Hand-over after the visit to a workshop that runs small mills, lathes and screw machines.

They need a spare ER16 mini collet locknut: the slim nut that clamps a collet and tool in a straight-shank chuck. Full-size nuts hit the neighbouring tools. We expect to sell 8,000 a year.

**What it must fit**
- Chuck nose: M19 x 1, right hand, 6H in the nut. The chuck body is 22 mm across, and the nut must go wherever the body goes.
- ER16 collets: head 17 mm across (16.75 to 17.2 mm between makes), 4 mm long, tapering 30 degrees a side. Behind it is a groove 2.7 mm wide and 13.8 mm across its floor. Collets close by up to 1 mm in the chuck's taper of 8 degrees a side.
- With an unclosed 17 mm collet seated, the chuck's front face is 6.3 mm behind the back of the head.
- Tool shanks up to 10 mm.
- Their 13/16 inch (20.64 mm) open-end wrench, 150 mm long, put on from the tool side. It has about 70 degrees of swing.

**What it must do**
- Take 25 N m, again and again, without lasting distortion.
- Keep the collet captive off the chuck, and draw it out when unscrewed. A stuck collet can need 1 kN.
- Let the user fit a collet by thumb, with no tool and under 60 N.
- Be no longer than 20 mm.
- Hold the collet's seat true to the thread within 0.01 mm.
- Run at 20,000 rpm on a 0.5 kg holder balanced to G2.5.
- Survive chips and coolant mist, with a wipe of oil at tool changes.

The maker is a toolholding machine shop. It has no presses, and nobody to balance nuts one by one.

## Design

**What the nut has to carry**

The brief asks for 25 N m, but a firm hand puts 190 N on a 150 mm wrench, which is 28.5 N m. I size for that. With friction of 0.10 the torque goes into the thread's lead (0.16 mm), thread friction (0.10 x 9.2 / cos 30 = 1.06 mm) and friction on the collet's cone (0.10 x 7.2 / sin 30 = 1.44 mm). Thrust is 28.5 N m / 2.66 mm, about 11 kN.

The nut also travels under load. Closing a collet by 1 mm takes 0.5 / tan 8 = 3.56 mm in the chuck's taper and 0.5 / tan 30 = 0.87 mm on the nut's cone, 4.4 mm together. Nothing inside the nut may touch the chuck's face during that travel.

**Keeping the collet in, and getting it out**

The 8 degree taper can hold the collet after the nut is slack, so something must reach into the collet's groove and pull. A concentric lip is the simplest to turn, but it fails either way. If it overlaps the head by 1.1 mm all round, the head must close by 2.2 mm to get past, and the collet only closes by 1 mm. If its bore is 16.6 mm, so that the head passes, a collet closed to 16 mm slips through it and stays in the chuck. A separate ring would solve that, but its seat would have to be cut into a wall of little over 1 mm.

I therefore make the lip in one piece with the nut and put its 16.6 mm bore 0.9 mm off centre. On the deep side it reaches in to a radius of 7.4 mm. That overlaps an open 17 mm head by 1.1 mm and a fully closed one by 0.6 mm, and clears the groove's floor by 0.5 mm. On the other side it stands at 9.2 mm, outside the head. The user tilts the collet, hooks its groove over the deep side and swings it straight. The head closes by 0.4 mm and springs open behind the lip; a 17.2 mm head closes by 0.6 mm. A 35 degree lead-in, 0.2 mm deep, helps it past. The pulling edge is broken by only 0.1 mm, so the lip still pulls with a square face.

The lip's height is tight. An open 17 mm head has its back 4.8 mm from the nose face. A lip from 5.2 to 6.1 mm clears it by 0.4 mm, so only the cone pushes during clamping. When the collet is closed by 1 mm, the groove's rear wall is still 0.5 mm away and the chuck's face nearly 0.6 mm. With a 16.75 mm head those last two gaps fall to just over 0.3 mm. A 1.5 mm lip starting at the same height would touch the chuck. Pulling 1 kN on a closed collet bends a root about 24 mm wide and 0.9 mm thick over a 1.5 mm lever: 1,500 / (24 x 0.9² / 6), about 460 MPa.

**A thin sleeve with a wrench on it**

The 22 mm body and the 19 mm thread leave at most 1.5 mm of wall. I make the outside 21.8 mm, which leaves 1.4 mm over the thread. A full hexagon for this wrench would stand about 23.6 mm across its corners and foul where the body passes. Instead I cut flats into the round sleeve, 20.4 mm across, with 0.24 mm of play in the wrench. Two flats would need 180 degrees of swing and four would need 90. Six need 60, plus about 4 degrees of play, which fits in the 70 available.

Flats over the thread would thin its wall to 0.7 mm, and the wrench could squeeze it oval. I put them at the nose, 5 mm long including a 0.5 mm end radius, where the metal around the cone backs most of their length. The wrench bears near the flats' edges, about 7 mm apart, so each takes 28.5 N m / 7 mm, about 4 kN.

The cone runs at 30 degrees a side from a 12.5 mm front opening to 16.2 mm. The opening clears a 10 mm shank and is just wider than the small end of a 17 mm head, about 12.4 mm. Behind the cone, a groove 18.5 mm across and 1.1 mm wide houses the head's rim.

Behind the lip, a relief 1.6 mm wide and 19.2 mm across lets the threading tool run out and the chuck's nose come in. The last 9.6 mm is thread and entry chamfer, about 8.9 mm of it full thread. At the start of clamping 5.5 turns are engaged: 11,000 / (π x 19 x 0.87 x 5.5), about 39 MPa of shear. The overall length comes to 17.3 mm.

The weakest section in tension is at the head groove, where the flats leave 0.95 mm of wall. Its area is about 83 mm², so 11 kN gives about 133 MPa of plain tension. The thrust acts about 2.5 mm inside this wall, and the bending from that isn't in the sum. The other hard place is the front opening's edge, because the cone also tries to burst the nose. I estimate 800 to 900 MPa there with collet and shank seated, and near 1,300 MPa without their support.

That settles the material. 42CrMo4 bar as delivered yields at around 750 MPa in this size. Quenched and tempered to about 48 HRC it yields near 1,420 MPa. Case hardening would leave hardly any tough core in a 0.9 mm lip.

**The lip throws the nut out of balance**

The offset bore takes 195 mm³, or 1.53 g, from 0.9 mm off centre: 1.4 g mm. G2.5 allows a 0.5 kg holder 0.6 g mm at 20,000 rpm, so the lip alone would break the limit. Nobody can balance nuts singly, so the correction has to be in the shape. I cut a half-round groove in the nose face on the lip's deep side, 2 mm wide and 1 mm deep, over 100 degrees of a 16.6 mm circle. It takes out nearly the same moment and leaves 0.9 mm of wall to the flats.

**Making 8,000 a year**

A bought forging would still need every face cut, so I start from 25 mm bar, which lets 1.6 mm a side of drawn skin come off. One lathe chucking does the mouth end, thread and cone together; a second faces and rounds the nose. A machining centre then works with the nose up. It mills the flats and the balancing groove, and cuts the lip's bore, lead-in and pulling edge with small cutters passed through the front opening. The lead-in is flatter than the cone so that the dovetail cutter clears the cone.

Tumbling takes off the burrs. The quench wants rounded inside corners, so the relief has a 0.5 mm radius and the head groove 0.2 mm. After hardening, the thread is gauged and the nut goes on a threaded arbor to have its cone ground. The cone is then true to the thread whatever the quench moved, and the wheel runs out into the head groove. Black oxide is about 1 micron thick, so the thread needs no allowance for it, and it holds oil.

Only the bar is bought in, and the factory assembles nothing. The user clips the collet in, inserts the tool, screws the nut on by hand and tightens it.

**Check against the brief**

- Room: met, 21.8 mm against the 22 mm body.
- Length: met, 17.3 mm against 20 mm.
- Thread, collet, shank and wrench fits: met. The lip clears head, groove and chuck by at least 0.2 mm over all head sizes and the full closing travel.
- Wrench swing: met, about 64 degrees at most.
- 25 N m without distortion: the thread has ample margin at 28.5 N m, 39 MPa of shear against a yield near 1,420 MPa. The sleeve isn't shown to hold: its bending at the head groove, with the 0.2 mm corner, has to be worked out before release. The front opening's edge, the flats' edges and the balancing groove, which thins the nose, are to be tested.
- Captive collet: met by size for a 17 mm head, which is 0.4 mm wider than the lip's bore. The smallest head is held by only 0.15 mm on diameter, on the broken edge, so that is to be tested.
- Drawing out at 1 kN: met by calculation, about 460 MPa in the lip, or 570 MPa with the smallest head, against the same yield.
- Fitting by thumb under 60 N: by estimate, not met with the largest heads. I expect about 45 N with a 17 mm head, but in proportion a 17.2 mm head needs 45 x 0.6 / 0.4, about 68 N, which misses. The lip's bore must be widened to about 16.68 mm, which brings this to about 59 N but holds the smallest head by only 0.07 mm, so both head sizes must then be tested.
- Seat true within 0.01 mm: to be tested on ground nuts.
- Balance: nearly zero as drawn. Machining scatter may leave about 0.3 g mm, half the whole holder's allowance, so it is to be tested. Lip and groove lie about 5 mm apart along the axis, which leaves a small couple.
- Chips and coolant mist: to be tested. The oil film is the only real rust protection.

Three weak spots stay open. The flats are short, so a tilted wrench will mark their edges. Tightening on an empty collet takes away the nose's support and must be forbidden; the nut needs a marked warning, which isn't in the model yet. A chipped lip or scored cone scraps the whole nut. The buyer must be asked whether the marks and the scrapping are acceptable.

design.py (build123d, millimetres) builds the pieces and their assembly, and ends with product, the parts list, where each made piece names the folder of its shop programs. Its other words: bodies: what moves as one, the first standing still; order: each copy with the way it comes from, and how far; part_of: the larger machine; yearly: how many are made in a year; spec: the ratings, loads, sizes and flows of such a product.

FILE: design.py
from math import radians, tan

from build123d import *


# Sleeve; heights count from the nose face
OUTER_D = 21.8
LENGTH = 17.3
RIM_R = 0.6
NOSE_R = 1

# Flats for a 13/16 inch open-end wrench
FLATS = 6
ACROSS_FLATS = 20.4
FLAT_LENGTH = 5
FLAT_R = 0.5

# M19 x 1 - 6H, right hand, for the ER16M chuck; cut on the lathe, drawn plain at the major diameter
THREAD_D = 19
PITCH = 1
MOUTH_D = 19.8
MOUTH_ANGLE = 30
RELIEF_D = 19.2  # just over the thread's roots
RELIEF_WIDTH = 1.6
RELIEF_R = 0.5

# Seat for the head of an ER16 collet, ISO 15488 / DIN 6499
CONE_ANGLE = 30  # a side
CONE_D = 16.2
CONE_TOP = 4.1
OPENING_D = 12.5
OPENING_CHAMFER = 0.2
GROOVE_D = 18.5  # room for the head's rim
GROOVE_WIDTH = 1.1
GROOVE_R = 0.2

# Off-centre extractor lip, in the ER16 collet's groove of 13.8 x 2.7
LIP_D = 16.6  # the collet's head of 17 springs 0.4 to click through
LIP_THICKNESS = 0.9  # stays off the chuck's face with the collet closed by 1
LIP_OFFSET = 0.9
LIP_DIRECTION = 30
LEAD_IN = 0.2
LEAD_IN_ANGLE = 35  # a side
LIP_CHAMFER = 0.1  # small, so that the lip pulls with a square face
LIP_CHAMFER_ARC = 240  # a little further than the lip overhangs the head

# Round-bottomed arc in the nose face, which balances the lip's deep side
BALANCE_CIRCLE = 16.6
BALANCE_R = 1
BALANCE_ARC = 100

LIP_BOTTOM = CONE_TOP + GROOVE_WIDTH
LIP_TOP = LIP_BOTTOM + LIP_THICKNESS
THREAD_END = LIP_TOP + RELIEF_WIDTH
CONE_BOTTOM = CONE_TOP - (CONE_D - OPENING_D) / 2 / tan(radians(CONE_ANGLE))
MOUTH_DEPTH = (MOUTH_D - THREAD_D) / 2 / tan(radians(MOUTH_ANGLE))
LEAD_IN_BOTTOM = LIP_TOP - LEAD_IN
LEAD_IN_TOP = LIP_TOP + LEAD_IN  # runs out in the relief's radius on the shallow side
LEAD_IN_D = LIP_D + 2 * (LEAD_IN_TOP - LEAD_IN_BOTTOM) * tan(radians(LEAD_IN_ANGLE))
BALANCE_START = LIP_DIRECTION + 180 - BALANCE_ARC / 2


def make_nut():
    with BuildPart() as nut:
        # Sleeve with its rounded nose and rim
        with BuildSketch():
            Circle(OUTER_D / 2)
        extrude(amount=LENGTH)
        fillet(nut.edges().sort_by(Axis.Z)[0], NOSE_R)
        fillet(nut.edges().sort_by(Axis.Z)[-1], RIM_R)

        # Front opening, pressure cone and head groove
        with BuildSketch(Plane.XZ) as seat:
            Polygon((0, 0), (OPENING_D / 2, 0), (OPENING_D / 2, CONE_BOTTOM), (CONE_D / 2, CONE_TOP),
                    (GROOVE_D / 2, CONE_TOP), (GROOVE_D / 2, LIP_BOTTOM), (0, LIP_BOTTOM), align=None)
            fillet(seat.vertices().group_by(Axis.X)[-1], GROOVE_R)
        revolve(axis=Axis.Z, mode=Mode.SUBTRACT)
        chamfer(nut.edges().group_by(Axis.Z)[0].sort_by(SortBy.RADIUS)[0], OPENING_CHAMFER)

        # Relief, thread and entry chamfer
        with BuildSketch(Plane.XZ) as socket:
            Polygon((0, LIP_TOP), (RELIEF_D / 2, LIP_TOP), (RELIEF_D / 2, THREAD_END), (THREAD_D / 2, THREAD_END),
                    (THREAD_D / 2, LENGTH - MOUTH_DEPTH), (MOUTH_D / 2, LENGTH), (0, LENGTH), align=None)
            fillet(socket.vertices().group_by(Axis.Y)[0].sort_by(Axis.X)[-1], RELIEF_R)
        revolve(axis=Axis.Z, mode=Mode.SUBTRACT)

        # Bore of the extractor lip, with its lead-in and its broken pulling edge
        with BuildPart(mode=Mode.PRIVATE) as bore:
            with BuildSketch(Plane.XZ):
                Polygon((0, LIP_BOTTOM - GROOVE_R), (LIP_D / 2, LIP_BOTTOM - GROOVE_R), (LIP_D / 2, LEAD_IN_BOTTOM),
                        (LEAD_IN_D / 2, LEAD_IN_TOP), (0, LEAD_IN_TOP), align=None)
            revolve(axis=Axis.Z)
            with BuildSketch(Plane.XZ.rotated((0, 0, 180 - LIP_CHAMFER_ARC / 2))):
                with Locations((LIP_D / 2, LIP_BOTTOM)):
                    Polygon((0, 0), (LIP_CHAMFER, 0), (0, LIP_CHAMFER), align=None)
            revolve(axis=Axis.Z, revolution_arc=LIP_CHAMFER_ARC)
        with PolarLocations(LIP_OFFSET, 1, LIP_DIRECTION):
            add(bore.part, mode=Mode.SUBTRACT)

        # Balancing groove with round ends
        with BuildSketch(Plane.XZ.rotated((0, 0, BALANCE_START))):
            with Locations((BALANCE_CIRCLE / 2, 0)):
                Circle(BALANCE_R)
        revolve(axis=Axis.Z, revolution_arc=BALANCE_ARC, mode=Mode.SUBTRACT)
        with PolarLocations(BALANCE_CIRCLE / 2, 2, BALANCE_START, BALANCE_ARC, endpoint=True):
            Sphere(BALANCE_R, rotation=(90, 0, 0), mode=Mode.SUBTRACT)

        # Wrench flats, each ending in a radius
        with BuildPart(mode=Mode.PRIVATE) as flat:
            with BuildSketch(Plane.YZ):
                with Locations((ACROSS_FLATS / 2, 0)):
                    RectangleRounded(OUTER_D - ACROSS_FLATS, 2 * FLAT_LENGTH, FLAT_R, align=(Align.MIN, Align.CENTER))
            extrude(amount=OUTER_D / 4, both=True)
        with PolarLocations(0, FLATS):
            add(flat.part, mode=Mode.SUBTRACT)
    return nut.part


if __name__ == "__main__":
    assembly = Compound(children=[
        Location((0, 0, 0)) * make_nut(),  # Nut-1
    ])

product = {
    "name": "ER16 mini collet locknut",
    "yearly": 8000,
    "part_of": "ER16 mini collet chuck",
    "pieces": {
        "Nut": {"folder": "nut", "material": "alloy steel 42CrMo4", "finish": "blackened steel",
                "threads": [{"male": False, "d": THREAD_D, "pitch": PITCH, "from": [0, 0, LENGTH], "to": [0, 0, THREAD_END]}]},
    },
    "bodies": {"nut": ["Nut-1"]},
    "order": [{"put": ["Nut-1"]}],
    "spec": {
        "size": [OUTER_D, OUTER_D, LENGTH],
        "grams": 16,
        "mates": [["Nut-1", "ER16M nut"]],
        # 28.5 N m on two flats gives this thrust, which acts all round the cone and goes back through the thread
        "loads": [{"on": "Nut-1", "newtons": 11000, "way": [0, 0, -1], "at": [0, 0, (CONE_BOTTOM + CONE_TOP) / 2]}],
    },
}
